Subject: Rail transfer carts for heavy castings

We equip foundries and heavy fabrication shops, and we need about twenty motor-driven rail carts a year. Each carries castings and fabrications between bays, partly across an open yard in the rain.

The load is 100 t. It stands on at least 3 m of the deck's length and 1 m of its width. Its centre may lie 500 mm off the middle lengthwise and 50 mm crosswise. We need a flat deck of at least 9.0 x 1.9 m, no higher than 960 mm above the rail. The parking place is 12 m long, and the lane lets nothing pass that is wider than 3.3 m. Fittings in the track need 60 mm of free height above the rail.

The track exists: 1,435 mm gauge, crane rail with a 100 mm head, level within 1 in 500. It bears 380 kN a wheel. The run is 45 m, at 18 m/min or more when loaded. If power fails, the loaded cart must stop within 0.5 m.

There is 380 V three-phase at one end of the track. People and trucks cross the rails, so these may not be live, and we can't open the concrete. An overhead crane works above the whole run. In busy weeks the cart runs round the clock, with no time to stand and charge. The operator walks clear of it while driving, and bystanders must be warned before it moves. For overhaul the empty cart is lifted by a 16 t crane.

A structural steel fabricator will build the carts. Twenty a year is too few for dedicated dies or moulds, and his paint line takes nothing longer than 6 m.

Please send us your proposal.

## Design

## What 100 t does to one wheel and one girder

With 14.1 t of its own, the loaded cart weighs 114.1 t, or 1,119 kN. The worst corner carries 0.568 x 0.532 of the load: 297 + 35 = about 331 kN. The heavier girder carries 522 kN. A load 1 m wide stands wholly between the girders, so cross beams and deck must bring it out to them.

## Getting the deck below 960 mm

| Choice | Option | Result |
|---|---|---|
| Wheel | 630 mm, under the girder | 655 to the flange's top + 365 of frame = 1,020 mm: too high |
| | 560 mm, under the girder | 10 mm free; contact pressure up 6% |
| | **630 mm, reaching into the girder** | deck at 865 mm |
| Girder | 345 mm deep throughout | 768 kNm / 2.56 million mm³ = 300 MPa: yields |
| | **745 mm between the wheels, 345 mm over them** | 105 MPa |
| Supply | Battery | needs charging pauses |
| | Live rails, floor duct or overhead line | each ruled out by the site |
| | **Cable on a motor-driven reel** | 50 m of travel |
| Drive | One motor and a cross shaft | shaft at z = 340 meets the cable, which passes there at about 342 |
| | Gearmotors between the girders | tops at z = 655, cross beam's underside at 578 |
| | **One gearmotor outside each far wheel** | 2,914 mm over all |

The girders stand over the rails, 1,540 mm apart, so wheel load goes straight up. The wheelbase is 7,380 mm. The deck is 10,500 x 2,200 mm, and its overhang keeps the motors' tails 625 mm behind its end.

## Box girders that change depth

Each girder has two 15 mm webs and 20 mm flanges. For 522 kN on 3 m, M = 261.2 x (3.69 - 0.75) = 768 kNm. The middle section has 7.35 million mm³, which gives 105 MPa without help from the deck. Own weight adds about 4 MPa.

The bottom flange slopes up at 60 degrees. At the upper bend of each slope its pull wants to peel it off the webs, so a leaning diaphragm ties it to both. Over each wheel, four slotted 20 mm plates carry the bearing load into the webs.

## A load that misses both girders

The deck is 20 mm plate. Under 0.327 MPa, an open panel of 1,200 x 1,230 mm would reach some 360 MPa. Two 150 x 12 mm stiffeners cut the span to 400 mm: 0.327 x 400² / 12 x 6 / 20² = 65 MPa. When the load fills the two spans beside a cross beam, each stiffener sees about 0.1 x 131 x 1,230² = 20 kNm there, or 210 MPa with 240 mm of deck counted. The stiffeners have the least reserve in the frame. In S235 that would be 235 / 210 = 1.12 against yield, where crane practice asks for about 1.5, so they are of S355, which gives 355 / 210 = 1.69. The better steel doesn't help their welds against fatigue, whose life under repeated loading must be worked out before release.

Cross beams stand every 1,230 mm. Each takes up to 327 x 1.23 = 402 kN. The stiffeners pass through slots in their webs and are welded to both flanks, so that shear crosses the slot.

## Four wheels, each on its own axle

At the drive end, a through axle would meet the cable too. Each wheel there runs on a short axle between two boxes with spherical roller bearings 22226, and the idle wheels use the same boxes. In straight running each bearing takes about 166 kN, and the 150 mm wheel seat sees 166 x 141 / 331 = 71 MPa before the keyseat is counted. At a rating of some 700 kN, such running gives (700/166)^3.33, over 100 million turns. A side thrust of 33 kN, a tenth of the wheel load, adds 33 x 315 / 285 = 36 kN to one bearing. The axle has yet to be checked for fatigue with that thrust, the keyseat and the press fit.

On 80 mm of rail head, contact pressure is about 690 MPa. The bought wheel is hardened on tread and flange for this.

The outer bearing locates and the inner one floats. Shims bring all four wheels to bear. The outer box is keyed; two M16 screws move the inner one, 2 mm over 287 mm or 7 mrad a turn, until the wheel runs square.

## Force to start, force to stop

| Demand, loaded | kN |
|---|---|
| Rolling, taken as 1% | 11.2 |
| Slope of 1 in 500 | 2.2 |
| Full speed in 3.5 s, with the motors' rotors counted as 8 t | 12.2 |
| Sum | 25.6 |

Two 5.5 kW motors through 91:1 give 4,680 N m a wheel: 2 x 4,680 / 0.315 = 29.7 kN. At 960 rpm the cart runs at 20.9 m/min. The starting peak of 7,020 N m stays under the reducer's 8,000.

Spring-applied brakes of 80 N m give 46 kN, or 0.38 m/s² with the rotors. The cart stops in 0.16 m, plus 0.07 m while they close. That takes 0.38 x 114.1 = 43 kN of grip from drive wheels that carry at least 0.432 x 981 + 69 = 493 kN: 0.09, where wet rail gives about 0.12.

The reducers ride on the axles. A rubber-bushed arm, 445 mm above the axle, takes only torque: 7,280 / 0.445 = 16.4 kN. A fixed cap covers the turning shaft end. Between axle box and reducer, some 70 mm of sleeve and shaft would turn in the open. A tube on a ring, bolted to the reducer's inner boss, encloses them and stops 4 mm short of the axle box's cover.

## Paying out 50 m of cable

The drum holds 34 turns in three layers, about 54 m. It is 4.46 m from its guide sheave, so the cable swings by only atan(115/4,458) = 1.5 degrees and needs no level winder. A torque motor with a slipping coupling keeps it taut by a chain. The four-core 10 mm² cable feeds slip rings, isolator, inverter and motors.

Field wiring crosses the girders in welded sleeves and runs partly in steel conduit with rubber bushes. The operator uses a pendant on 4 m of lead, or a radio handset. A sounder and a flashing lamp at each end start 2 s before travel.

## What the fabricator makes

| Pieces | Material | Process |
|---|---|---|
| Deck, girders, ribs, cross beams, end plates | S235, deck stiffeners S355, 12 to 20 mm | laser cut, welded; end flanges also bent |
| Bearing pads | S235 | cut, milled |
| Axles | 42CrMo4 | turned, keyseated, ground |
| Axle boxes and covers | ductile iron | sand cast, machined |
| Spacers and drive sleeves | C45 | turned |
| Reel shaft; drum | S235 | turned from tube; cut, rolled, welded |
| Reel bearers; sleeves and conduits | S235 | sawn from channel; from pipe |
| Guards of the drive sleeves | S235 | ring laser cut, tube sawn from pipe, welded |
| Cabinet, guards, pendant holder | DC01 sheet | laser cut, folded |
| Cable keeper roller | acetal | turned |

Plate asks for cut corners where weld seams pass. Castings ask for draft and for stock on machined faces. Webs, top flanges and stiffeners exceed 6 m, so they are sprayed on the finished frame.

Wheels, bearings, seals, gearmotors, torque arms, buffers, reel motor, slip rings, chain, sheave, switchgear and fasteners are bought.

## Building it and getting at it

1. Weld each girder, closing the belly after all the inner plates; then add pads, ribs and drive seats outside.
2. Join the girders with cross beams, stiffeners and end plates; weld on the deck; paint.
3. Build the wheel sets on the bench and bolt them in from below. Windows in the webs reach the nuts.
4. Shim, align, then slide on the gearmotors, with the drive sleeves' guards already bolted to them.
5. Hang the reel, fit the electrics and pull the cables. Test empty, then loaded.

A wheel set comes out downward with its boxes, once the cart is lifted and, at the drive end, the gearmotor is off. Grease enters by a nipple and leaves by a relief valve.

## Check against the brief

| Target | Verdict |
|---|---|
| 100 t on 3 x 1 m | Static strength met by calculation: the deck's stiffeners, of S355, see some 210 MPa of local bending against a yield of 355; the fatigue life of their welds isn't shown yet; to be tested |
| Deck 9.0 x 1.9 m | Met: 10.5 x 2.2 m |
| Height 960 mm | Met as drawn: 865 mm; whether rocking idle wheels fit into the 95 mm left is to be worked out |
| Length 12 m | Met: 10.73 m over the buffers, 11.62 m with the cable's plug on the floor |
| Width 3.3 m | Met as drawn: 2.914 m over the drive caps; the drives' bumpers must fit into the 193 mm left on each side |
| 60 mm above the rail | Met: 75 mm under the sheave |
| Gauge 1,435, head 100 | Met: the flanges run inside the heads with 5 mm free a side |
| 380 kN a wheel | Not met until the idle wheels can rock: on true track 331 kN, and some 3 kN more beside a gearmotor, but 334 + 53 = 387 kN or more where the track's 1 in 500 twists the frame. To be tested once they can |
| 18 m/min | Met: 20.9, if rolling resistance is near 1% |
| 45 m run | Met: 50 m |
| Stop in 0.5 m | Met by calculation: 0.23 m; to be tested |
| 380 V; no live rails, opened concrete or charging | Met, save that trucks can't yet cross the cable safely: its trough is still to be worked out. Anchor, trough and the limit switches' cams are fixed to the floor; the buyer must be asked whether holes may be drilled for them |
| Operator clear, warning first | Met: radio or 4 m of lead; sounders and lamps start 2 s ahead |
| 16 t crane | Met if spreader beam and slings stay under 1.9 t: the cart is taken as 14.1 t, and is still to be weighed, with its rocking wheels and bumpers |
| Rain | To be tested, above all at the cabinet's louvres |
| Twenty a year, no dies, 6 m paint line | Met: the castings need only patterns and core boxes, and the frame is sprayed outside the line |

The trade-offs:
- The drives stand outside the deck, where a truck can hit them. They need steel bumpers, for which the lane leaves (3,300 - 2,914) / 2 = 193 mm a side; these are yet to be designed.
- The paid-out 380 V cable lies open between the rails, where a crossing truck can run over it. A low trough on the floor must keep wheels off it. Its width, and walls that bear a truck's wheel, are still to be worked out; that the sheave lays the cable into the trough is to be tested. The feed point has a residual-current device of type B, which suits the inverter.
- A stiff frame on four wheels shifts load to one diagonal if the track settles, and even within 1 in 500 the two ends may lean opposite ways, 1,540 / 500 = 3 mm each, or 4 mrad in all. Two closed boxes of 1.86 billion mm⁴ in torsion resist that with 2 x 81,000 x 1.86 billion x 0.004 / 7,380 = 163 kNm, or 163 / 1.54 = 106 kN a wheel. Even if ends and cross beams give as much as the boxes do, 53 kN remain, and a wheel has only 380 - 334 = 46 kN to spare. The idle wheels, which are clear of the cable, must be free to rock as a pair, at a cost in height and weight; their beam, its pivot and its stops are still to be worked out. The drive wheels then take all of the load's crosswise offset: 0.568 x 981 / 2 + 981 x 0.05 / 1.54 + 38 = 348 kN.
- The buffers take an estimated 3 kJ. A loaded cart at full speed has 7.4 kJ with its rotors, so limit switches first slow it to 5 m/min, which leaves under 0.5 kJ. A final switch applies the brakes.

## Rigid idle wheels, a bare cable, unguarded drives

The model that follows has neither the cable's trough nor the rocking idle wheels yet, nor bumpers for the drives. All three hold up its release, as do the fatigue checks of the stiffeners' welds and the axles.

design.py (build123d, millimetres) builds the pieces and their assembly, and ends with product, the parts list, where each made piece names the folder of its shop programs. Its other words: bodies: what moves as one, the first standing still; joins: how the copies of a body hold; joints: a tree, each at 0 in the pose drawn; couples: gears, screws, belts and cables; rolls: how it runs on the floor; cables: drawn only; order: each copy with the way it comes from, and how far; show: about six seconds of the product at work; along: threaded on before the wire is fixed; carries: the load of its use; yearly: how many are made in a year; spec: the ratings, loads, sizes and flows of such a product; drives: what moves each axis; tools: tool points with their payload. Part 1 of 5:

FILE: design.py
"""Rail transfer cart KPJ-100T: 100 t, cable reel, two outboard gearmotors.

x runs across the cart, y along it toward the drive end, z up."""
import math

from build123d import *


# ---- Deck and frame ----
LENGTH, WIDTH = 10500, 2200
WHEEL_D, WHEEL_FLANGE = 630, 25
AXLE_Z = WHEEL_D / 2 + WHEEL_FLANGE
DECK_TOP = WHEEL_FLANGE + 865
THICK, WEB_T, THIN = 20, 15, 12  # deck and flanges; webs and end plates; ribs and diaphragms
SOFFIT = DECK_TOP - THICK
DECK_CORNER, DECK_LIP = 25, 10
END_Y = LENGTH / 2 - DECK_LIP  # outer face of an end plate
FRAME_Y = END_Y - WEB_T
GIRDER_X, GIRDER_W, FLANGE_W = 770, 340, 410  # over the rails of 1435 gauge with 100 heads
OUTER_X, INNER_X = GIRDER_X + GIRDER_W / 2, GIRDER_X - GIRDER_W / 2
GIRDER_ROOM = GIRDER_W - 2 * WEB_T
BELLY_Z, NECK_Z = 125, 525  # underside of a girder between the wheels and over them
KNEE_Y, SLOPE, KNEE_R = 2990, 60, 40
SLOPE_RUN = (NECK_Z - BELLY_Z - THICK) / math.tan(math.radians(SLOPE))
BEND_Y, BEND_Z = KNEE_Y + SLOPE_RUN + KNEE_R * math.tan(math.radians(SLOPE / 2)), NECK_Z - KNEE_R  # centre of the end flange's bend
RIB_PITCH, RIBS = 615, 17
STATIONS = [(k - RIBS // 2) * RIB_PITCH for k in range(RIBS)]
AXLE_Y, LIFT_Y = 6 * RIB_PITCH, 5 * RIB_PITCH
DECK_SEAM, WEB_SEAM = 7 * RIB_PITCH, -4375  # the deck is butted here and on both centre lines; the left outer web has one butt seam
SHEET_W, END_SHEET_L = WIDTH / 2, LENGTH / 2 - DECK_SEAM
RIB_W, RIB_H, RIB_NOSE, RIB_TOE = 150, 270, 60, 38
LIFT_NOSE, LIFT_TOE, EYE_D, EYE_OUT, EYE_DOWN, DOUBLER_W = 120, 50, 60, 92, 62, 125
WINDOW_W, WINDOW_H, WINDOW_R = 100, 90, 25
WHEEL_SLOT_W, WHEEL_SLOT_L = 184, 610
SNIPE = 25  # corners cut off a plate where a weld runs through
DEEP_YS = [y for y in STATIONS if abs(y) < KNEE_Y] + [60 - KNEE_Y, KNEE_Y - 60]
SHALLOW_YS = [e * y for e in (-1, 1) for y in (BEND_Y, *STATIONS[-2:])]
ARCH_VS, ARCH_Z = (-280, -120, 120, 280), 690  # plates astride a wheel, on both sides of each window
DRAIN_D, DRAIN_YS = 30, [(a + b) / 2 for a, b in zip(sorted(DEEP_YS), sorted(DEEP_YS)[1:])]  # one in the floor of each cell
CROSS_YS, CROSS_H, CROSS_W = STATIONS[::2], 280, 150
CROSS_Z = SOFFIT - CROSS_H - THIN  # underside of the cross beams
GRID_X, GRID_H, GRID_SLOT = 200, 150, THIN + 1
END_HALF, END_SIDE_Z, END_MIDDLE_Z, END_CORNER = 1097, 500, 510, 25
LOBE_Z, LOBE_OUT, LOBE_IN, LOBE_ROOT = 310, 990, 535, 408
PORT_X, PORT_Z, PORT_D, PORT_BAR = 493, 555, 102, 10
BUFFER_Z, BUFFER_D, BUFFER_L = 495, 125, 125
GUSSET_U, GUSSET_L, GUSSET_H, GUSSET_TOE = 50, 320, 130, 20  # a pair behind each buffer

# ---- Wheel set: u runs outward along the axle from the girder's middle ----
WHEEL_W, TREAD_W, WHEEL_WEB, RIM_R, HUB_R = 165, 140, 60, 285, 115
WHEEL_FACE = WHEEL_W / 2
LEDGE_W, LEDGE_DEPTH = 14, 8  # the step inside the rim
FLANGE_ROOT, FLANGE_TAPER, FLANGE_TIP = 5, 4, 6
SEAT_D, COLLAR_D, JOURNAL_D, SLEEVE_BORE, STUB_D = 150, 170, 130, 100, 90
SEAT_PRESS, JOURNAL_PRESS, SLIDE = 0.08, 0.02, 0.04  # wheel seat H7/s6, journals m6, sliding seats g6
BEARING_D, BEARING_W = 230, 64  # spherical roller bearing 22226
BOX_IN, BOX_OUT, BOX_R, BOX_H, BOX_DRAFT = 92, 195, 150, 170, 1.5
BOX_MID, BOX_W = (BOX_IN + BOX_OUT) / 2, BOX_OUT - BOX_IN
SHOULDER_U, LOCATING_W, END_PLAY = 109, 5, 0.5  # a ring locates the outer bearing
FLOAT = (LOCATING_W + END_PLAY) / 2  # the inner bearing has this much room each way
FIXED_OUT, FLOAT_OUT = SHOULDER_U + BEARING_W, SHOULDER_U + FLOAT + BEARING_W
FOOT_L, FOOT_T, FOOT_BOLT_Y, FOOT_BOLT_U, FOOT_HOLE = 500, 50, 205, 132, 26
LAND_Y, LAND_R, LAND_DEPTH = 178, 40, 3  # milled lands for the washers on the foot
SEAL_D, SEAL_W, SLEEVE_D, SLEEVE_SEAL_D = 200, 12, 150, 180  # lip seals 170x200x12 and 150x180x12
RETAINER_T, RETAINER_GAP = 4, 3  # each seal is pressed in from the grease's side, up to a rim that keeps it there and clears the shaft
SEAL_LIP = 1.8  # a free lip is this much narrower than its shaft, a side
COVER_R, COVER_T, BOSS_R, BOSS_H, OPEN_BOSS_H, GASKET_T = 145, 14, 100, 50, 30, 0.5
COVER_U = BOX_OUT + GASKET_T
SPIGOT_R, SPIGOT_L = BEARING_D / 2 - 0.05, COVER_U - FLOAT_OUT - FLOAT
COVER_BOLT_R, COVER_BOLTS, COVER_TAP = 131, 6, 26
COVER_HOLES = [(COVER_BOLT_R * math.cos(a), COVER_BOLT_R * math.sin(a)) for a in ((k + 0.5) * math.tau / COVER_BOLTS for k in range(COVER_BOLTS))]
NIPPLE_R, NIPPLE_TAP = BOX_R + 0.3, 10
RELIEF_D, RELIEF_TAP, RELIEF_L = 8, 10, 62  # spent grease leaves by a valve under each cover's flange, at 0.3 bar
CHUCK_HOLE, BOX_CLAMPS = 9, [(BOX_H - FOOT_T / 2, e * 160) for e in (-1, 1)]  # clamping holes in the foot
KEEPER_D, KEEPER_T, KEEPER_BOLT_R, KEEPER_TAP = 150, 25, 40, 32  # its M16 bolts take 140 N m, the reducer's M24 takes 200
KEEPER_HOLES = [(KEEPER_BOLT_R * math.cos(a), KEEPER_BOLT_R * math.sin(a)) for a in ((k + 0.5) * math.tau / 3 for k in range(3))]
BOX_SHIM_T = 2  # up to 4 at fitting, until all four wheels bear
PAD_L, PAD_W, PAD_T = 540, 100, NECK_Z - AXLE_Z - BOX_H - BOX_SHIM_T
# The outer box of a wheel is keyed. Two jack screws move the inner one fore or aft, 7 mrad a turn, until the wheel runs square within 0.5 mrad
FOOT_SLOT, JACK_V, JACK_W, JACK_H, JACK_DOWN, JACK_L = FOOT_HOLE + 10, PAD_L / 2 + 10, 60, 62, 38, 70
SHEAR_KEY, WHEEL_KEY, STUB_KEY = (25, 14, 80), (36, 20, 125), (25, 14, 250)  # DIN 6885 A: width, height, length
WHEEL_KEY_DEPTH, STUB_KEY_DEPTH, PAD_KEY_DEPTH, KEY_PLAY = 12, 9, SHEAR_KEY[1] / 2 - BOX_SHIM_T, 0.4
KEYWAY_R = 1  # in the corners of the wheel's keyway

# ---- Gearmotor: helical-bevel size 107, with a 132 frame brake motor; it rides on the axle, and a torque arm keeps it from turning ----
GEAR_U, GEAR_W, HOLLOW_L, HOLLOW_D = 465, 300, 350, 120
GEAR_X = GIRDER_X + GEAR_U
HOLLOW_IN, HOLLOW_OUT = GEAR_U - HOLLOW_L / 2, GEAR_U + HOLLOW_L / 2
GEAR_TOP, GEAR_BACK, GEAR_FRONT, GEAR_R, GEAR_ROOM = 315, 200, 341, 190, 250
COUNTER_V, COUNTER_W, MOTOR_W, MOTOR_V = 61, 180, 52, 440  # countershaft and motor from the output axis
STAGES = (77 / 16, 41 / 10, 83 / 18)  # output, bevel, input
BEVEL_BEARING_VS, INPUT_BEARING_VS, INPUT_SEAL_V = (175, 250), (345, 400), 432
OIL_W, BREATHER_U, BREATHER_W = 170, 100, 275  # foot up, the oil stands at the bevel pinion
GEAR_BOLTS = [(u, v) for u in (-100, 100) for v in (-130, 190)]
GEAR_BOSS_R, GEAR_BOSS_U, GEAR_BOSS_CHAMFER = 112, GEAR_W / 2 + 18, 2  # round the hollow shaft, on both sides
# A fixed cap, centred on the outer boss, shuts in the turning shaft end, keeper and bolt. Both bosses come tapped, so one reducer serves either side
CAP_R, CAP_T, CAP_BEND, CAP_GAP, CAP_SKIRT, CAP_PLAY, CAP_DRAIN = 75, 2, 4, 5, 6, 0.2, 5
CAP_BOLT_R, CAP_BOLTS, CAP_TAP = 100, 4, 18
CAP_HOLES = [(CAP_BOLT_R * math.cos(a), CAP_BOLT_R * math.sin(a)) for a in ((k + 0.5) * math.tau / CAP_BOLTS for k in range(CAP_BOLTS))]
ARM_W, ARM_L, ARM_T, ARM_NECK, ARM_ROOT, ARM_EYE, ARM_EYE_R = 260, 380, 25, 30, 110, 445, 58
BUSH_D, BUSH_W, BUSH_CORE, BUSH_CORE_L, ARM_PIN_D = 90, 76, 50, 84, 30
ARM_FLOAT, ARM_RISE = 4, 6  # the eye is free by so much each way along the axle, and up and down
FORK_U, FORK_TOP, FORK_END = BUSH_CORE_L / 2 + ARM_FLOAT, 45, 85
SEAT_OUT, SEAT_BACK, SEAT_FRONT = 1400, 215, 275
SEAT_Z = AXLE_Z + GEAR_TOP + ARM_T + 2 * ARM_RISE
CHEEK_V, SEAT_RIB_V = 25 - SEAT_BACK, SEAT_FRONT - 25
MOTOR_FLANGE_D, MOTOR_SPIGOT_D, MOTOR_BOLT_R, MOTOR_FLANGE_T = 300, 230, 132.5, 14  # IEC B5 flange FF265
MOTOR_HOLES = [(a * MOTOR_BOLT_R / math.sqrt(2), b * MOTOR_BOLT_R / math.sqrt(2)) for a in (-1, 1) for b in (-1, 1)]
CORE_FROM, CORE_TO, SHIELD_Z, TERMINAL_Z, TERMINAL_H = 95, 275, 345, 230, 165
MOTOR_BEARING_ZS, BRAKE_SPRINGS, BRAKE_STUD_R = (12, 312), 6, 85

# ---- Cable reel and guide ----
# The drum is narrow and far from the guide: at a fleet angle of 1.5 degrees the cable lays itself, in three layers.
REEL_Y, BEARER_H, BEARER_W, BEARER_T, BEARER_X = RIB_PITCH, 100, 80, 8, 165
BEARER_Z, BEARER_L = CROSS_Z - BEARER_H, 2 * RIB_PITCH + 100
PILLOW_H, PILLOW_X, PILLOW_BOLT, PILLOW_FOOT = 57, 210, 79.5, 21  # UCP210
REEL_Z = BEARER_Z - PILLOW_H
BARREL_D, BARREL_W, CHEEK_D, LIGHT_T = 450, 250, 640, 6  # the drum and the light plates are 6 thick
REEL_SHAFT_D, REEL_SHAFT_BORE, REEL_SHAFT_FROM, REEL_SHAFT_TO = 50, 30, -335, 395  # its journals are turned to h7
REEL_BODY_D, REEL_SHOULDER, REEL_CHAMFER = 60, PILLOW_X - 21, 1.5
CABLE_D, ENTRY_X, ENTRY_W, ENTRY_L, ENTRY_ANGLE = 20, 25 - BARREL_W / 2, 24, 90, 36
HAND_HOLE_D, HAND_HOLE_R, CLAMP_R, CLAMP_H, CLAMP_CAP = 90, 105, 88, 45, 15
CLAMP_SCREWS = [(CLAMP_R, e * 17) for e in (-1, 1)]
CHAIN_X, CHAIN_PITCH, CHAIN_LINKS, CHAIN_ROLLER, BIG_TEETH, SMALL_TEETH = -285, 12.7, 100, 8.5, 38, 19  # ISO 606 08B-1
REEL_KEY, REEL_KEY_DEPTH = (14, 9, 50), 5.5
REEL_KEY_X = CHAIN_X - 12
REEL_MOTOR_H, REEL_MOTOR_SHAFT, REEL_MOTOR_FACE, REEL_MOTOR_FOOT = 90, 25, CHAIN_X + 25, 190
REEL_MOTOR_Z = BEARER_Z - THIN - REEL_MOTOR_H
REEL_MOTOR_BOLTS = [(REEL_MOTOR_FACE + REEL_MOTOR_FOOT + x, y) for x in (-60, 60) for y in (-85, 85)]
SLIP_X, SLIP_L, SLIP_D, SLIP_GLAND = 280, 160, 190, 85  # 160 stays free to the girder, to draw it off its shaft
# The slip ring rides on the shaft. A fork on the bearer takes only its torque: the pin is free in it up and down, along the shaft, and by 1 to each side.
STAY_PIN_X, STAY_PIN_D, STAY_PLAY, STAY_W, STAY_FORK = SLIP_X + 40, 12, 1, 50, 25
GUARD_X, GUARD_Y, GUARD_Z, GUARD_L, GUARD_H, GUARD_D, GUARD_T = CHAIN_X + 23, REEL_Y - 210, 415, 630, 210, 80, 3  # the chain's guard
GUARD_POSTS, GUARD_BOLT_X, GUARD_BOLT_YS = [(-80, -22), (50, -9)], -215, (-240, 240)
# The guide hangs inside the end plate, clear of the buffers' stroke: a sheave of 7.5 cable diameters' radius, and a roller that keeps the cable on it.
GUIDE_W, GUIDE_H, GUIDE_Z, GUIDE_GAP, GUIDE_Y = 220, 220, 655, 64, FRAME_Y - THIN
GUIDE_BOLTS = [(x, z) for x in (-80, 80) for z in (-75, 75)]
SHEAVE_ROOT, SHEAVE_D, SHEAVE_Z, CABLE_FALL = 300, 340, 270, 30
ROLLER_D, ROLLER_WAIST, ROLLER_W, ROLLER_IN, PIN_D = 90, 60, 62, 140, 20
ROLLER_Y, ROLLER_ZS = GUIDE_Y - ROLLER_IN, (SHEAVE_Z, SHEAVE_Z + (SHEAVE_D + ROLLER_D) / 2 + 2)
GRIP_Y, GRIP_L = ROLLER_Y + 800, 120
PLUG_Y = GRIP_Y + GRIP_L

# ---- Electrics, on the right side ----
TUBE_D, TUBE_WALL, TUBE_HOLE, SMALL_TUBE_D, SMALL_TUBE_HOLE, TUBE_OUT = 60.3, 3.2, 63, 21.3, 24, 10
TUBE_LIFT = (TUBE_HOLE - TUBE_D) / 2  # raw pipe goes through wide holes, and is welded where it lies on their floors
MOTOR_CABLE_D, STOP_CABLE_D, FEEDER_D, RUBBER_FIT = 13, 7, 16, 0.6  # rubber bungs and bushes are drawn free, this much larger than their bores, a side
CONDUIT_X, CONDUIT_Z, CONDUIT_OUT, MOTOR_CABLE_Y, CROSS_CONDUIT_END = 470, 675, 60, 4620, 330
CABINET_Y, CABINET_Z, CABINET_L, CABINET_H, CABINET_D, CABINET_T, CABINET_LIP = 2000, 390, 1000, 400, 240, 2, 34
CABINET_BOLTS = [(x, y) for x in (-430, 430) for y in (-150, 150)]
CABINET_ENTRY, ENTRY_HOLE, GLAND_AT, ANTENNA_AT = (150, -130), 50, (-160, 45), (100, 200)
INLET_AT, OUTLET_AT, VENT_SIZE = (-110, 150), (100, 150), 125  # air comes in under the inverter, and leaves at the top of the other side
# The field cables: diameter, place in the conduit and the sleeve (dx, dy, dz), and terminal
LANES = {"right motor": (MOTOR_CABLE_D, (8, -8, 0), 2), "left motor": (MOTOR_CABLE_D, (-8, 8, 0), 8), "reel motor": (9, (0, 0, -18), 16), "resistor": (9, (13, 11, -13), 11),
         "far alarm": (7, (-5, -16, 11), 17), "near alarm": (7, (3, 8, 16), 18), "far limit": (6, (0, 18, -6), 19), "near limit": (6, (-12, -9, -11), 20), "final limit": (6, (-30, -9, -18), 7),
         "far stop": (STOP_CABLE_D, (18, -18, -7), 13), "left stop": (STOP_CABLE_D, (-17, 16, 9), 14), "near stop": (STOP_CABLE_D, (15, 0, 11), 15)}
RADIO_TERMINAL, SUPPLY_TERMINAL = 1, 21  # for the receiver's contacts, and for the 36 V
DOOR_GAP, DOOR_RETURN, DOOR_SEAL_T, DOOR_STANDOFF = 2, 18, 6, 6  # the door seats on its standoffs with the foam squeezed by a third
CLINCH_HOLE, EARTH_HOLE, PANEL_HOLE = 8.7, 7.1, 22.5  # for clinch standoffs M6 and M5, and for controls to IEC 60947-5-1
DOOR_Z = CABINET_D - CABINET_T + DOOR_STANDOFF
DOOR_SCREWS = [(x, e * (CABINET_H / 2 - 19)) for x in (-440, 0, 440) for e in (-1, 1)]
PILOT_LAMPS, KEY_SWITCH_AT, RESET_AT, DOOR_STOP_AT = [(x, 115) for x in (250, 320, 390)], (250, 30), (320, 30), (390, 30)
PLATE_Z, PLATE_T, PLATE_L, PLATE_LOW, PLATE_HIGH = 10, LIGHT_T, 920, -115, 160
PLATE_FACE = PLATE_Z + PLATE_T
PLATE_SCREWS = [(x, y) for x in (-445, 445) for y in (-95, 110)]
INVERTER_W, INVERTER_H, INVERTER_D = 260, 205, 175  # the wide, low type: 90 stays free above it and 100 below
INVERTER_AT, TRANSFORMER_AT, RECEIVER_AT, EARTH_AT = (-300, 5), (-50, -55), (103, -40), (212, -60)
SHELL_EARTH_AT, FRAME_EARTH_AT, DOOR_EARTH_AT, EARTH_STANDOFF = (300, -155), (370, -155), (180, 50), 8
INVERTER_HOLES = [(x, y) for x in (-117, 117) for y in (-112, 112)]
TRANSFORMER_HOLES = [(x, y) for x in (-42, 42) for y in (-42, 42)]
RECEIVER_HOLES = [(-80, 0), (80, 0)]
UPPER_RAIL, LOWER_RAIL = (125, 110, 580), (335, -30, 230)  # top-hat rail EN 60715 35 x 7.5: middle x, y and length
RAIL_H = 7.5
MAIN_X, EARTH_X, SECONDARY_X, RECTIFIER_X, REEL_BREAKER_X, SAFETY_X, ALARM_RELAY_X = -122, -87, -9, 110, 205, 345, 385
CONTROL_XS, CONTACTOR_XS, BREAKER_XS = (-40, 22), (66, 154), (255, 305)  # for transformer and brakes; brakes and reel; the two motors
SUPPLY_Y, SUPPLY_SIZE, SUPPLY_D, SUPPLY_ENTRY = 1050, 400, 150, (-40, 125)
SUPPLY_BOLTS = [(x, y) for x in (-150, 150) for y in (-150, 150)]
RESISTOR_Y, RESISTOR_Z, RESISTOR_L, RESISTOR_W, RESISTOR_H, RESISTOR_SCREW = 1750, 400, 335, 107, 50, 158  # on the inner web, in the open air
HOLDER_Y, HOLDER_Z, HOLDER_W, HOLDER_H, HOLDER_D, HOLDER_TAB = 2760, 250, 200, 170, 80, 32  # the pocket for pendant and handset
HOLDER_SCREWS = [(e * (HOLDER_W / 2 + 18), y) for e in (-1, 1) for y in (30, HOLDER_H - 30)]
COIL_Y, COIL_Z, COIL_R, COIL_TURNS = 2950, 680, 100, 4  # the pendant's 4 m of lead hang on a hook above it, under the deck's edge
HOOK_W, HOOK_EDGE, HOOK_OUT, HOOK_UP, HOOK_DOWN, HOOK_BEND = 30, 2, 120, 50, 80, 15  # of round-edged flat bar
HOOK_Z = COIL_Z + COIL_R - (FEEDER_D + LIGHT_T) / 2 - 1
STOP_Y, STOP_Z, STOP_SCREW = 5070, 655, 26
ALARM_OUT, ALARM_Z, ALARM_BOLT, ALARM_L = 85, 625, 66, 138  # a sounder behind each end plate's opening
LAMP_AT = (300, 30)  # and a flashing lamp under each last cross beam, which is seen below the end plate's middle
SENSOR_X, LEVER_L, LEVER_ROLLER, LEG_W = 400, 68, 30, 70
SENSOR_Z = BELLY_Z + LEVER_ROLLER / 2 + LEVER_L  # the rollers hang no lower than the girders, and run up cams at both ends of the track
FINAL_AT = (300, CROSS_YS[-3])  # the final limit switch has a leg, a cable and a line of cams of its own
SWITCH_SCREWS = [(-15, 32), (15, 92)]  # EN 50041: 30 x 60

# Hexagon fasteners: across flats, head, nut, and the washer's bore, outside and thickness
HEX = {8: (13, 5.3, 6.8, 8.4, 16, 1.6), 10: (16, 6.4, 8.4, 10.5, 20, 2), 12: (18, 7.5, 10.8, 13, 24, 2.5),
       16: (24, 10, 14.8, 17, 30, 3), 20: (30, 12.5, 18, 21, 37, 3), 24: (36, 15, 21.5, 25, 44, 4)}
WASHER_T = {d: row[5] for d, row in HEX.items()}
LOW = (Align.CENTER, Align.CENTER, Align.MIN)
HIGH = (Align.CENTER, Align.CENTER, Align.MAX)


def outline(corners, plane=Plane.XY):
    """A closed sketch through corners (x, y), or (x, y, radius) where they are rounded."""
    with BuildSketch(plane) as sketch:
        Polygon(*[c[:2] for c in corners], align=None)
        for x, y, radius in (c for c in corners if len(c) == 3):
            fillet(sketch.vertices().sort_by_distance((x, y, 0))[0], radius)
    return sketch.sketch


def mirrored(half):
    """The corners of an outline that is symmetric about x = 0, from those of its right half."""
    return half + [(-c[0], *c[1:]) for c in reversed(half)]


def polar(radius, angle, centre=(0, 0)):
    return centre[0] + radius * math.cos(angle), centre[1] + radius * math.sin(angle)


def section(corners):
    """The half section (radius, z) of a round piece."""
    return outline(corners, Plane.XZ)


def ring(bore, outside, z0, z1):
    return section([(bore / 2, z0), (outside / 2, z0), (outside / 2, z1), (bore / 2, z1)])


def hexagon(across, z=0):
    with BuildSketch(Plane.XY.offset(z)) as sketch:
        RegularPolygon(across / 2, 6, major_radius=False)
    return sketch.sketch


def key_sketch(key, plane, play=0):
    with BuildSketch(plane) as sketch:
        SlotOverall(key[2] + 2 * play, key[0])
    return sketch.sketch


def key_plane(floor, z):
    """The floor of a keyseat on the +X side of a shaft that lies along Z."""
    return Plane((floor, 0, z), x_dir=(0, 0, 1), z_dir=(1, 0, 0))


# ---- Frame ----
def make_deck_sheet():
    with BuildPart() as sheet:
        Box(SHEET_W, DECK_SEAM, THICK)
    return sheet.part


def make_deck_end_sheet():
    with BuildPart() as sheet:
        Box(SHEET_W, END_SHEET_L, THICK)
        fillet(sheet.edges().filter_by(Axis.Z).group_by(Axis.Y)[-1].sort_by(Axis.X)[-1], DECK_CORNER)
    return sheet.part


MOTOR_PORT = (MOTOR_CABLE_Y, CONDUIT_Z)
BOX_PORTS = [(SUPPLY_Y + SUPPLY_ENTRY[0], CABINET_Z + SUPPLY_ENTRY[1]), (CABINET_Y + CABINET_ENTRY[0], CABINET_Z + CABINET_ENTRY[1])]
STOP_PORTS = [(-STOP_Y, STOP_Z), (STOP_Y, STOP_Z)]
BOX_TAPS = [(CABINET_Y + x, CABINET_Z + y) for x, y in CABINET_BOLTS] + [(SUPPLY_Y + x, CABINET_Z + y) for x, y in SUPPLY_BOLTS]
EARTH_TAP = (CABINET_Y + FRAME_EARTH_AT[0], CABINET_Z + FRAME_EARTH_AT[1])
STOP_TAPS = [(y + e * STOP_SCREW, z + e * STOP_SCREW) for y, z in STOP_PORTS for e in (-1, 1)]
HOLDER_TAPS = [(HOLDER_Y + x, HOLDER_Z + y) for x, y in HOLDER_SCREWS]
RESISTOR_TAPS = [(RESISTOR_Y + e * RESISTOR_SCREW, RESISTOR_Z) for e in (-1, 1)]


def cradle_hole():
    """A three-cornered hole: the thin pipe goes through its middle, and drops into the lowest corner."""
    r = SMALL_TUBE_D / 2 + 0.02
    return outline([(*polar(SMALL_TUBE_HOLE, math.radians(a), (0, SMALL_TUBE_HOLE - 2 * r)), r) for a in (-90, 30, 150)])


def web_sketch(right):
    """A girder's web, with windows to the axle box nuts and holes for the cable sleeves."""
    knee = KNEE_Y - THICK / math.sin(math.radians(SLOPE))
    neck = knee + (NECK_Z - BELLY_Z) / math.tan(math.radians(SLOPE))
    with BuildSketch() as sketch:
        add(outline(mirrored([(knee, BELLY_Z + THICK), (neck, NECK_Z + THICK, KNEE_R + THICK), (FRAME_Y, NECK_Z + THICK), (FRAME_Y, SOFFIT)])))
        with Locations([(a * AXLE_Y + b * FOOT_BOLT_Y, NECK_Z + THICK) for a in (-1, 1) for b in (-1, 1)]):
            RectangleRounded(WINDOW_W, 2 * WINDOW_H, WINDOW_R, mode=Mode.SUBTRACT)
        with Locations((0, TUBE_LIFT)), Locations([MOTOR_PORT] + BOX_PORTS * right):
            Circle(TUBE_HOLE / 2, mode=Mode.SUBTRACT)
        with Locations(STOP_PORTS if right else STOP_PORTS[1:]):
            add(cradle_hole(), mode=Mode.SUBTRACT)
    return sketch.sketch


def make_left_web():
    with BuildPart() as web:
        extrude(web_sketch(False), WEB_T / 2, both=True)
    return web.part


SEAM_PLANE = Plane.YZ.offset(WEB_SEAM)


def make_left_outer_web():
    with BuildPart() as web:
        extrude(web_sketch(False), WEB_T / 2, both=True)
        split(bisect_by=SEAM_PLANE)
        with Locations(STOP_TAPS[2:]):
            Hole(6 / 2)
    return web.part


def make_web_extension():
    with BuildPart() as web:
        extrude(web_sketch(False), WEB_T / 2, both=True)
        split(bisect_by=SEAM_PLANE, keep=Keep.BOTTOM)
    return web.part


def make_right_inner_web():
    with BuildPart() as web:
        extrude(web_sketch(True), WEB_T / 2, both=True)
        with Locations(RESISTOR_TAPS):
            Hole(6 / 2)
    return web.part


def make_right_outer_web():
    with BuildPart() as web:
        extrude(web_sketch(True), WEB_T / 2, both=True)
        with Locations(BOX_TAPS):
            Hole(10 / 2)
        with Locations(STOP_TAPS + HOLDER_TAPS):
            Hole(6 / 2)
        with Locations(EARTH_TAP):
            Hole(5 / 2)
    return web.part


def make_top_flange():
    with BuildPart() as flange:
        Box(GIRDER_ROOM, 2 * FRAME_Y, THICK)
    return flange.part


def make_belly_flange():
    with BuildPart() as flange:
        Box(FLANGE_W, 2 * KNEE_Y, THICK)
        with Locations([(0, y) for y in DRAIN_YS]):
            Hole(DRAIN_D / 2)
    return flange.part


FLANGE_BOLTS = [(a * FOOT_BOLT_U, b * FOOT_BOLT_Y) for a in (-1, 1) for b in (-1, 1)]


def make_end_flange():
    """The bottom flange over a wheel, bent down to the belly; its origin lies over the axle."""
    tip, knee, drop = FRAME_Y - AXLE_Y, KNEE_Y - AXLE_Y, BELLY_Z + THICK - NECK_Z
    slope = math.radians(SLOPE)
    with BuildPart() as flange:
        extrude(outline([(tip, 0), (tip, THICK), (knee + SLOPE_RUN - THICK * math.tan(slope / 2), THICK, KNEE_R + THICK),
                         (knee - THICK * math.sin(slope), drop + THICK * math.cos(slope)), (knee, drop), (knee + SLOPE_RUN, 0, KNEE_R)], Plane.YZ), FLANGE_W / 2, both=True)
        with BuildSketch():
            RectangleRounded(WHEEL_SLOT_W, WHEEL_SLOT_L, 20)
            with Locations(FLANGE_BOLTS):
                SlotOverall(FOOT_SLOT, FOOT_HOLE, rotation=90)
        extrude(amount=THICK, mode=Mode.SUBTRACT)
    return flange.part


def diaphragm_sketch(floor, snipe=SNIPE):
    with BuildSketch() as sketch:
        Rectangle(GIRDER_ROOM, SOFFIT - 2 * THICK - floor, align=(Align.CENTER, Align.MAX))
        chamfer(sketch.vertices(), snipe)
    return sketch.sketch


def make_deep_diaphragm():
    with BuildPart() as plate:
        extrude(diaphragm_sketch(BELLY_Z), THIN / 2, both=True)
    return plate.part


def make_shallow_diaphragm():
    with BuildPart() as plate:
        extrude(diaphragm_sketch(NECK_Z), THIN / 2, both=True)
    return plate.part


def make_wheel_arch():  # it carries the bearing pads' load and the flange's thrust into both webs
    with BuildPart() as plate:
        with BuildSketch():
            add(diaphragm_sketch(NECK_Z, WEB_T))
            with Locations((0, ARCH_Z - SOFFIT + THICK)):
                RectangleRounded(WHEEL_SLOT_W, ARCH_Z - NECK_Z + THICK, 20, align=(Align.CENTER, Align.MAX), mode=Mode.SUBTRACT)
        extrude(amount=THICK / 2, both=True)
    return plate.part


def rib_corners(nose, toe):
    return [(0, -WEB_T), (0, -RIB_H), (toe, -RIB_H), (RIB_W, -nose), (RIB_W, 0), (WEB_T, 0)]


def make_side_rib():
    with BuildPart() as rib:
        extrude(outline(rib_corners(RIB_NOSE, RIB_TOE)), THIN / 2, both=True)
    return rib.part


def make_lifting_rib():
    with BuildPart() as rib:
        extrude(outline(rib_corners(LIFT_NOSE, LIFT_TOE)), THICK / 2, both=True)
        with Locations((EYE_OUT, -EYE_DOWN)):
            Hole(EYE_D / 2)
    return rib.part


def make_eye_doubler():
    with BuildPart() as plate:
        extrude(outline([(RIB_W, 0), (RIB_W - DOUBLER_W, 0), (RIB_W - DOUBLER_W, -LIFT_NOSE, 40), (RIB_W, -LIFT_NOSE)]), THIN / 2, both=True)
        with Locations((EYE_OUT, -EYE_DOWN)):
            Hole(EYE_D / 2)
    return plate.part


def make_cross_web():
    with BuildPart() as web:
        with BuildSketch() as sketch:
            Rectangle(2 * INNER_X, CROSS_H, align=(Align.CENTER, Align.MAX))
            chamfer(sketch.vertices().group_by(Axis.Y)[-1], SNIPE)
            with Locations([(e * (GRID_X + (GRID_SLOT - THIN) / 2), 0) for e in (-1, 1)]):  # a stiffener drops in freely, is located by the inner flank, and is welded to both
                Rectangle(GRID_SLOT, 2 * GRID_H, mode=Mode.SUBTRACT)
            with Locations((CONDUIT_X, CONDUIT_Z + TUBE_LIFT - SOFFIT)):
                Circle(TUBE_HOLE / 2, mode=Mode.SUBTRACT)
        extrude(amount=THIN / 2, both=True)
    return web.part


def make_cross_flange():
    with BuildPart() as flange:
        Box(2 * INNER_X, CROSS_W, THIN)
    return flange.part


LAMP_TAPS = [(LAMP_AT[0] + e * ALARM_BOLT, LAMP_AT[1]) for e in (-1, 1)]


def make_end_cross_flange():
    with BuildPart() as flange:
        add(make_cross_flange())
        with Locations(LAMP_AT):
            Hole(16 / 2)
        with Locations(LAMP_TAPS):
            Hole(8 / 2)
    return flange.part


def make_grid_stiffener():
    with BuildPart() as bar:
        Box(2 * FRAME_Y, GRID_H, THIN)
    return bar.part


def end_sketch():
    """An end plate: two lobes, the buffers' holes, and the alarm's opening with its cross."""
    with BuildSketch() as port:
        Circle(PORT_D / 2)
        Rectangle(PORT_BAR, 2 * PORT_D, mode=Mode.SUBTRACT)
        Rectangle(2 * PORT_D, PORT_BAR, mode=Mode.SUBTRACT)
    with BuildSketch() as sketch:
        add(outline(mirrored([(LOBE_ROOT, END_MIDDLE_Z, END_CORNER), (LOBE_IN, LOBE_Z, END_CORNER), (LOBE_OUT, LOBE_Z, END_CORNER),
                              (END_HALF, END_SIDE_Z, END_CORNER), (END_HALF, SOFFIT)])))
        with Locations((-PORT_X, PORT_Z)):
            add(port.sketch_local, mode=Mode.SUBTRACT)
        with Locations((-GIRDER_X, BUFFER_Z), (GIRDER_X, BUFFER_Z)):
            Circle(17.5 / 2, mode=Mode.SUBTRACT)
    return sketch.sketch


def make_end_plate():
    with BuildPart() as plate:
        extrude(end_sketch(), WEB_T / 2, both=True)
    return plate.part


def make_cable_end_plate():
    with BuildPart() as plate:
        extrude(end_sketch(), WEB_T / 2, both=True)
        with Locations([(x, GUIDE_Z + z) for x, z in GUIDE_BOLTS]):
            Hole(13.5 / 2)
    return plate.part


def make_buffer_gusset():
    """X runs in from the end plate, along the underside of the girder."""
    with BuildPart() as gusset:
        extrude(outline([(WEB_T, 0), (GUSSET_L, 0), (GUSSET_L, -GUSSET_TOE), (GUSSET_TOE, -GUSSET_H), (0, -GUSSET_H), (0, -WEB_T)]), WEB_T / 2, both=True)
    return gusset.part


def make_bearing_pad():
    """Its face at z = 0 takes the axle box; x runs outward along the axle."""
    with BuildPart() as pad:
        Box(PAD_W, PAD_L, PAD_T, align=LOW)
        with BuildSketch():
            with Locations([(FOOT_BOLT_U - BOX_MID, e * FOOT_BOLT_Y) for e in (-1, 1)]):
                SlotOverall(FOOT_SLOT, FOOT_HOLE, rotation=90)
        extrude(amount=PAD_T, mode=Mode.SUBTRACT)
        extrude(key_sketch(SHEAR_KEY, Plane.XY, KEY_PLAY), PAD_KEY_DEPTH, mode=Mode.SUBTRACT)
    return pad.part


def make_jack_block():
    with BuildPart() as block:
        extrude(outline(mirrored([(JACK_W / 2, JACK_DOWN), (JACK_W / 2, JACK_DOWN - JACK_H, 12)])), THICK)
        Hole(16 / 2)
    return block.part


def make_box_shim():
    """Half a pad long, and slotted toward the wheel, so that it slides in past a slackened bolt."""
    with BuildPart() as shim:
        extrude(outline(mirrored([(PAD_W / 2, SHEAR_KEY[0] / 2 + 3, 5), (PAD_W / 2, FOOT_L / 2, 5)])), BOX_SHIM_T / 2, both=True)
        with BuildSketch():
            with Locations((FOOT_BOLT_U - BOX_MID - PAD_W / 2, FOOT_BOLT_Y)):
                SlotCenterToCenter(PAD_W, FOOT_HOLE)
        extrude(amount=BOX_SHIM_T, both=True, mode=Mode.SUBTRACT)
    return shim.part


def make_drive_seat():
    """Its origin lies over the reducer's middle; x runs outward. The torque arm's neck slides into its slot, and a socket reaches the arm's bolts."""
    root, tip, slot = OUTER_X - GEAR_X, SEAT_OUT - GEAR_X, ARM_NECK / 2 + 10
    with BuildPart() as seat:
        extrude(outline([(root, -SEAT_BACK), (tip, -SEAT_BACK, 15), (tip, SEAT_FRONT, 15), (slot, SEAT_FRONT, 10), (slot, -ARM_ROOT - 15, 20),
                         (-slot, -ARM_ROOT - 15, 20), (-slot, SEAT_FRONT, 10), (root, SEAT_FRONT)]), THICK / 2, both=True)
        with Locations(GEAR_BOLTS):
            Hole(60 / 2)
    return seat.part


def seat_corners(tip, shoulder):
    """A plate between web, deck and seat."""
    low = SEAT_Z + THICK - SOFFIT
    return [(0, -WEB_T), (0, low + WEB_T), (WEB_T, low), (tip, low), (tip, low + 40), (shoulder, 0), (WEB_T, 0)]


def make_seat_cheek():
    with BuildPart() as cheek:
        extrude(outline(seat_corners(SEAT_OUT - OUTER_X - 20, RIB_W + 60)), WEB_T / 2, both=True)
    return cheek.part


def make_seat_rib():
    with BuildPart() as rib:
        extrude(outline(seat_corners(GEAR_X - FORK_U - OUTER_X, RIB_W)), WEB_T / 2, both=True)
    return rib.part


def make_fork_lug():
    """X runs toward the motor, Y up from the torque arm's pin."""
    low, back = SEAT_Z + THICK - AXLE_Z - ARM_EYE, CHEEK_V + WEB_T / 2
    with BuildPart() as lug:
        with BuildSketch():
            add(outline([(back, low + WEB_T), (back + WEB_T, low), (FORK_END, low), (FORK_TOP, FORK_TOP, 30), (-FORK_TOP, FORK_TOP, 30), (back, 0)]))
            SlotCenterToCenter(2 * ARM_RISE, ARM_PIN_D + 0.5, rotation=90, mode=Mode.SUBTRACT)
        extrude(amount=WEB_T / 2, both=True)
    return lug.part


SLEEVE_L, CROSS_CONDUIT_L = GIRDER_W + 2 * TUBE_OUT, OUTER_X + TUBE_OUT + CROSS_CONDUIT_END
LONG_CONDUIT = (-AXLE_Y - CONDUIT_OUT, CONDUIT_OUT)
SHORT_CONDUIT = (4 * RIB_PITCH - CONDUIT_OUT, AXLE_Y + CONDUIT_OUT)


def make_tube(length, d=TUBE_D):
    with BuildPart() as tube:
        Cylinder(d / 2, length, align=LOW)
        Hole(d / 2 - TUBE_WALL)
    return tube.part


def make_cable_sleeve():
    return make_tube(SLEEVE_L)


def make_stop_sleeve():
    return make_tube(SLEEVE_L, SMALL_TUBE_D)


def make_long_conduit():
    return make_tube(LONG_CONDUIT[1] - LONG_CONDUIT[0])


def make_short_conduit():
    return make_tube(SHORT_CONDUIT[1] - SHORT_CONDUIT[0])


def make_cross_conduit():
    return make_tube(CROSS_CONDUIT_L)


def make_conduit_bush():
    r = TUBE_D / 2 - TUBE_WALL + RUBBER_FIT
    with BuildPart() as bush:
        revolve(section([(r - 3, -14), (r - 1.5, -14), (r, -12), (r, 0), (TUBE_D / 2, 0), (TUBE_D / 2, 3, 1), (r - 3, 3, 2)]))
    return bush.part


def make_cable_bung(d, cable):
    r, bore = d / 2 - TUBE_WALL + RUBBER_FIT, cable / 2 + 0.1
    with BuildPart() as bung:
        revolve(section([(bore, -14), (r - 1.5, -14), (r, -12), (r, 0), (d / 2, 0), (d / 2, 4, 2), (bore + 4, 4), (bore + 2, 10), (bore, 10)]))
    return bung.part


def make_entry_plate(ways):
    """It snaps into a box's back from inside; a membrane for each cable (d, x, y) seals it and takes its pull."""
    r, t = ENTRY_HOLE / 2, CABINET_T
    with BuildPart() as plate:
        revolve(section([(0, -6), (r - 0.5, -6), (r + 0.6, -0.1), (r - 0.1, -0.1), (r - 0.1, t), (r + 8, t), (r + 8, t + 6, 2), (0, t + 6)]))
        for d, x, y in ways:
            with Locations((x, y)):
                Hole(d / 2 + 0.1)
    return plate.part


def make_alarm_bracket():
    with BuildPart() as plate:
        extrude(outline(mirrored([(55, -ALARM_OUT), (55, ALARM_OUT, 20)])), THIN / 2, both=True)
        Hole(24 / 2)
        with Locations((0, -ALARM_BOLT), (0, ALARM_BOLT)):
            Hole(8 / 2)
    return plate.part


def make_sensor_leg():
    """Y runs up from the limit switch's shaft."""
    with BuildPart() as leg:
        extrude(outline(mirrored([(LEG_W / 2, CROSS_Z - SENSOR_Z), (LEG_W / 2, 12, 15)])), -THIN, dir=(0, 0, 1))
        with Locations(SWITCH_SCREWS):
            Hole(5 / 2)
    return leg.part


# ---- Wheel set: each piece lies along Z, which points outward, with X up ----
def wheel_rim():
    """Tread and flange, from the outer face to the inner one."""
    tread, back, tip = WHEEL_D / 2, WHEEL_FACE - TREAD_W, WHEEL_D / 2 + WHEEL_FLANGE
    return [(tread - 3, WHEEL_FACE), (tread, WHEEL_FACE - 3), (tread, back, FLANGE_ROOT), (tip, back - FLANGE_TAPER, FLANGE_TIP), (tip, 3 - WHEEL_FACE), (tip - 3, -WHEEL_FACE)]


def wheel_dish(side):
    """The cast hollow between hub and rim on one side, from the hub outward."""
    face, web, ledge = side * WHEEL_FACE, side * WHEEL_WEB / 2, side * (WHEEL_FACE - LEDGE_DEPTH)
    return [(HUB_R, face), (HUB_R + 5, web, 12), (RIM_R - LEDGE_W - 18, web, 20), (RIM_R - LEDGE_W - 3, ledge, 4), (RIM_R - 0.35 * LEDGE_DEPTH, ledge, 3), (RIM_R, face)]


def make_wheel():
    """A standard crane wheel, as the wheel works sell it: normalised, turned in matched pairs, hardened on the rim only, and bored H7 and keyed in its soft hub."""
    bore = SEAT_D / 2
    with BuildPart() as wheel:
        revolve(section([(bore, WHEEL_FACE - 2), (bore + 2, WHEEL_FACE), *wheel_dish(1), *wheel_rim(), *wheel_dish(-1)[::-1], (bore + 2, -WHEEL_FACE), (bore, 2 - WHEEL_FACE)]))
        with BuildSketch():
            RectangleRounded(bore - WHEEL_KEY_DEPTH + WHEEL_KEY[1] + KEY_PLAY, WHEEL_KEY[0], KEYWAY_R, align=(Align.MIN, Align.CENTER))
        extrude(amount=WHEEL_FACE, both=True, mode=Mode.SUBTRACT)
    return wheel.part


def axle_steps(driven):
    """(diameter, from, to) of each length of an axle, from its inner end."""
    steps = [(JOURNAL_D + JOURNAL_PRESS, 1 - FLOAT_OUT, -SHOULDER_U - FLOAT), (COLLAR_D, -SHOULDER_U - FLOAT, -WHEEL_FACE),
             (SEAT_D + SEAT_PRESS, -WHEEL_FACE, WHEEL_FACE - 2.5), (JOURNAL_D + JOURNAL_PRESS, WHEEL_FACE - 2.5, FIXED_OUT - 1)]
    return steps + driven * [(SLEEVE_BORE - SLIDE, FIXED_OUT - 1, HOLLOW_IN - 3), (STUB_D - SLIDE, HOLLOW_IN - 3, HOLLOW_OUT - 3)]


AXLE_CHAMFER, AXLE_FILLET = 1.5, 1.2


def axle_corners(driven):
    """The axle's outline, with a lead-in at each step's free edge and a radius in its root."""
    steps, corners, c = axle_steps(driven), [], AXLE_CHAMFER
    for before, (d, z0, z1), after in zip([(0,)] + steps, steps, steps[1:] + [(0,)]):
        r = d / 2
        corners += [(r - c, z0), (r, z0 + c)] if before[0] < d else [(r, z0, AXLE_FILLET)]
        corners += [(r, z1 - c), (r - c, z1)] if after[0] < d else [(r, z1, AXLE_FILLET)]
    return [(0, steps[0][1]), *corners, (0, steps[-1][2])]


def make_idle_axle():
    with BuildPart() as axle:
        revolve(section(axle_corners(False)))
        extrude(key_sketch(WHEEL_KEY, key_plane(SEAT_D / 2 - WHEEL_KEY_DEPTH, 0), KEY_PLAY), 2 * WHEEL_KEY_DEPTH, mode=Mode.SUBTRACT)
        for end in (1 - FLOAT_OUT, FIXED_OUT - 1):
            with Locations([(x, y, end) for x, y in KEEPER_HOLES]):
                Cylinder(16 / 2, 2 * KEEPER_TAP, mode=Mode.SUBTRACT)
    return axle.part


STUB_TAP = 50  # the tapped hole also takes the lathe's centre


def make_drive_axle():
    with BuildPart() as axle:
        revolve(section(axle_corners(True)))
        extrude(key_sketch(WHEEL_KEY, key_plane(SEAT_D / 2 - WHEEL_KEY_DEPTH, 0), KEY_PLAY), 2 * WHEEL_KEY_DEPTH, mode=Mode.SUBTRACT)
        extrude(key_sketch(STUB_KEY, key_plane(STUB_D / 2 - STUB_KEY_DEPTH, GEAR_U), KEY_PLAY), 2 * STUB_KEY_DEPTH, mode=Mode.SUBTRACT)
        with Locations([(x, y, 1 - FLOAT_OUT) for x, y in KEEPER_HOLES]):
            Cylinder(16 / 2, 2 * KEEPER_TAP, mode=Mode.SUBTRACT)
        with Locations((0, 0, HOLLOW_OUT - 3)):
            Hole(24 / 2, STUB_TAP)
    return axle.part


def box_sketch(stock=0):
    """Barrel and foot of an axle box at its parting line."""
    with BuildSketch() as sketch:
        Circle(BOX_R)
        with Locations((BOX_H - FOOT_T, 0)):
            Rectangle(FOOT_T + stock, FOOT_L, align=(Align.MIN, Align.CENTER))
        under = sketch.vertices().filter_by_position(Axis.X, BOX_H - FOOT_T - 1, BOX_H - FOOT_T + 1)
        fillet(under.filter_by_position(Axis.Y, -BOX_R, BOX_R), 14)
        fillet(sketch.vertices().filter_by_position(Axis.X, BOX_H - FOOT_T - 1, BOX_H - FOOT_T + 1).filter_by(lambda v: abs(v.Y) > FOOT_L / 2 - 1), 10)
    return sketch.sketch


BOX_BORE = BEARING_D + 0.02  # H7
BOX_SHOULDER, BOX_BOLT_Z = SHOULDER_U - BOX_MID, FOOT_BOLT_U - BOX_MID
BOX_MOUTH, BOX_SEAL_Z = COLLAR_D + 2 * RETAINER_GAP, RETAINER_T - BOX_W / 2
FOOT_PLANE = Plane((BOX_H, 0, 0), x_dir=(0, 0, 1), z_dir=(-1, 0, 0))

def make_axle_box():
    half, bore, seal, mouth = BOX_W / 2, BOX_BORE / 2, SEAL_D / 2, BOX_MOUTH / 2
    with BuildPart() as box:
        extrude(box_sketch(6), half, both=True, taper=BOX_DRAFT)
        split(bisect_by=FOOT_PLANE)
        revolve(section([(0, -half), (mouth, -half), (mouth, BOX_SEAL_Z), (seal, BOX_SEAL_Z), (seal, BOX_SHOULDER - 1), (seal + 1, BOX_SHOULDER),
                         (bore, BOX_SHOULDER), (bore, half - 1), (bore + 1, half), (0, half)]), mode=Mode.SUBTRACT)
        with Locations([(x, y, half) for x, y in COVER_HOLES]):
            Hole(12 / 2, COVER_TAP)
        with BuildSketch():
            with Locations([(BOX_H - FOOT_T + LAND_DEPTH - LAND_R, e * FOOT_L / 2) for e in (-1, 1)]):
                SlotCenterToCenter(FOOT_L - 2 * LAND_Y, 2 * LAND_R, rotation=90)
        extrude(amount=half, both=True, mode=Mode.SUBTRACT)
        with Locations([Plane((BOX_H, e * FOOT_BOLT_Y, BOX_BOLT_Z), z_dir=(1, 0, 0)) for e in (-1, 1)]):
            Hole(FOOT_HOLE / 2, FOOT_T)
        extrude(key_sketch(SHEAR_KEY, FOOT_PLANE, KEY_PLAY), SHEAR_KEY[1] / 2 + KEY_PLAY, mode=Mode.SUBTRACT)
        with Locations(Plane((0, BOX_R, 0), z_dir=(0, 1, 0))):  # grease way to the bearing's groove
            Hole(10 / 2, NIPPLE_TAP)
            Hole(5 / 2, BOX_R - bore + 2)
        with Locations(BOX_CLAMPS):
            Hole(CHUCK_HOLE / 2)
    return box.part


def cover_outside(high):
    """Spigot, flange and boss of a cover, whose flange lies on z = 0."""
    return [(SPIGOT_R - 1, -SPIGOT_L), (SPIGOT_R, 1 - SPIGOT_L), (SPIGOT_R, 0), (COVER_R, 0), (COVER_R, COVER_T - 1.5), (COVER_R - 1.5, COVER_T),
            (BOSS_R, COVER_T, 2), (BOSS_R, high - 3), (BOSS_R - 3, high)]


def cover_hollow(low=-SPIGOT_L):
    """The cast inside of a blind cover, from the axis to the spigot's end."""
    return [(0, BOSS_H - 12), (BOSS_R - 16, BOSS_H - 12, 6), (BOSS_R - 14, 0, 4), (SPIGOT_R - 13, 0, 4), (SPIGOT_R - 13 - low / 16, low)]


RELIEF_PLANE = Plane((-COVER_R, 0, COVER_T / 2), x_dir=(0, 1, 0), z_dir=(-1, 0, 0))


def make_cover(corners):
    with BuildPart() as cover:
        revolve(section(corners))
        with Locations(COVER_HOLES):
            Hole(13.5 / 2)
        with Locations(RELIEF_PLANE):  # the grease's way out
            Hole(RELIEF_D / 2, RELIEF_TAP)
            Hole(7 / 2, RELIEF_L)
    return cover.part


def make_box_cover():
    return make_cover([*cover_outside(BOSS_H), (0, BOSS_H), *cover_hollow()])


OPEN_COVER_BORE, COVER_SEAL_Z = SLEEVE_D + 2 * RETAINER_GAP, OPEN_BOSS_H - RETAINER_T


def open_cover_bore():
    """Retaining rim, seal's seat, and a wider mouth in which the seal clears the grease hole."""
    rim, seal, start = OPEN_COVER_BORE / 2, SLEEVE_SEAL_D / 2, COVER_SEAL_Z - SEAL_W
    return [(rim, OPEN_BOSS_H), (rim, COVER_SEAL_Z), (seal, COVER_SEAL_Z), (seal, start), (seal + 1, start - 2), (seal + 1, 0)]


def make_open_cover():
    return make_cover([*cover_outside(OPEN_BOSS_H), *open_cover_bore(), *cover_hollow()[3:]])


def make_cover_gasket():
    with BuildPart() as gasket:
        Cylinder(COVER_R, GASKET_T, align=LOW)
        Hole(BEARING_D / 2 + 0.5)
        with Locations(COVER_HOLES):
            Hole(13.5 / 2)
    return gasket.part


def bush_corners(bore, outside, length):
    r, big = bore / 2, outside / 2
    return [(r + 1.5, 0), (big - 1, 0), (big, 1), (big, length - 1), (big - 1, length), (r + 1.5, length), (r, length - 1.5), (r, 1.5)]


SPACER = (JOURNAL_D + 0.1, COLLAR_D, SHOULDER_U - WHEEL_FACE)
DRIVE_SLEEVE = (SLEEVE_BORE + 0.05, SLEEVE_D, HOLLOW_IN - FIXED_OUT)


def make_wheel_spacer():
    with BuildPart() as spacer:
        revolve(section(bush_corners(*SPACER)))
    return spacer.part


def make_drive_sleeve():
    with BuildPart() as sleeve:
        revolve(section(bush_corners(*DRIVE_SLEEVE)))
    return sleeve.part


def make_axle_keeper():
    with BuildPart() as plate:
        Cylinder(KEEPER_D / 2, KEEPER_T, align=LOW)
        with Locations(KEEPER_HOLES):
            Hole(17.5 / 2)
    return plate.part


def make_reducer_keeper():
    with BuildPart() as plate:
        Cylinder(HOLLOW_D / 2 - 1, KEEPER_T, align=LOW)
        Hole(FOOT_HOLE / 2)
    return plate.part


RACE_R = 104  # the sphere of a roller bearing's outer race


def make_bearing_outer_ring():
    half = BEARING_W / 2
    with BuildPart() as race:
        Cylinder(BEARING_D / 2, BEARING_W)
        chamfer(race.edges().filter_by(GeomType.CIRCLE), 2)
        Sphere(RACE_R, mode=Mode.SUBTRACT)
        revolve(ring(BEARING_D - 4, BEARING_D + 2, -half / 6, half / 6), mode=Mode.SUBTRACT)
    return race.part


def make_bearing_inner_ring():  # its two rows of rollers are drawn as rings
    r, half = JOURNAL_D / 2, BEARING_W / 2
    with BuildPart() as race:
        revolve(section([(r, 2 - half), (r + 2, -half), (r + 13, -half), (r + 13, 5 - half), (RACE_R + 2, 2 - half), (RACE_R + 2, -3), (r + 17, -1),
                         (r + 17, 1), (RACE_R + 2, 3), (RACE_R + 2, half - 2), (r + 13, half - 5), (r + 13, half), (r + 2, half), (r, half - 2)]))
        Sphere(RACE_R - 0.04, mode=Mode.INTERSECT)
    return race.part


def make_locating_ring():
    with BuildPart() as spacer:
        revolve(ring(BEARING_D - 20, BEARING_D - 0.2, 0, LOCATING_W))
    return spacer.part


def make_lip_seal(shaft, outside):
    r, big, width = shaft / 2, outside / 2, SEAL_W
    with BuildPart() as seal:
        revolve(section([(r + 1, 0), (big, 0), (big, width), (big - 3, width), (big - 3, 3), (r + 5, 3), (r + 4, width - 2), (r - SEAL_LIP, width - 2), (r - SEAL_LIP, width - 3), (r + 1, width - 6)]))
    return seal.part


def make_key(key):
    with BuildPart() as bar:
        extrude(key_sketch(key, Plane.XY), key[1])
    return bar.part


def make_wheel_key():
    with BuildPart() as bar:
        add(make_key(WHEEL_KEY))
        chamfer(bar.edges().group_by(Axis.Z)[-1], KEYWAY_R)
    return bar.part


def make_relief_valve():  # its sprung poppet is drawn shut
    with BuildPart() as valve:
        revolve(section([(0, -6), (RELIEF_D / 2, -6), (RELIEF_D / 2, 7), (2.5, 7), (2.5, 9), (0, 9)]))
        extrude(hexagon(10), 5)
        with Locations((0, 0, 5)):
            Hole(4 / 2, 11)
    return valve.part


def make_grease_nipple():  # DIN 71412 A M10x1
    with BuildPart() as nipple:
        revolve(section([(0, -6), (5, -6), (5, 3), (2.5, 5), (2.2, 7), (3.2, 9), (2, 11.5), (0, 11.5)]))
        extrude(hexagon(11), 4)
    return nipple.part


def make_buffer():
    r, band = BUFFER_D / 2, BUFFER_L / 4
    side = [c for k in (1, 2, 3) for c in ((r, k * band - 7, 8), (r - 7, k * band, 3), (r, k * band + 7, 8))]
    with BuildPart() as buffer:
        revolve(section([(0, 6), (r - 8, 6), (r - 8, 0), (r, 0, 3), *side, (r, BUFFER_L, 6), (0, BUFFER_L)]))
        for radius, count in ((0, 1), (23, 7), (45, 14)):
            with Locations((0, 0, BUFFER_L)), PolarLocations(radius, count):
                Hole(4, 4)
    return buffer.part


BUFFER_STUD = 40


def make_buffer_stud():
    with BuildPart() as stud:
        Cylinder(BUFFER_D / 2 - 8, 6, align=LOW)
        Cylinder(16 / 2, BUFFER_STUD, align=HIGH)
    return stud.part


# ---- Reducer: X along the axle, Y toward the motor, Z up. Its teeth are drawn as pitch surfaces
OUTPUT_R = math.hypot(COUNTER_V, COUNTER_W) * STAGES[0] / (STAGES[0] + 1)
COUNTER_R = OUTPUT_R / STAGES[0]
FIRST_R = (COUNTER_W - MOTOR_W) * STAGES[2] / (STAGES[2] + 1)
INPUT_R = FIRST_R / STAGES[2]
BEVEL_R, MESH_GAP = 25, 0.3
WALL_U, BEARING_U = GEAR_ROOM / 2, GEAR_ROOM / 2 + 28
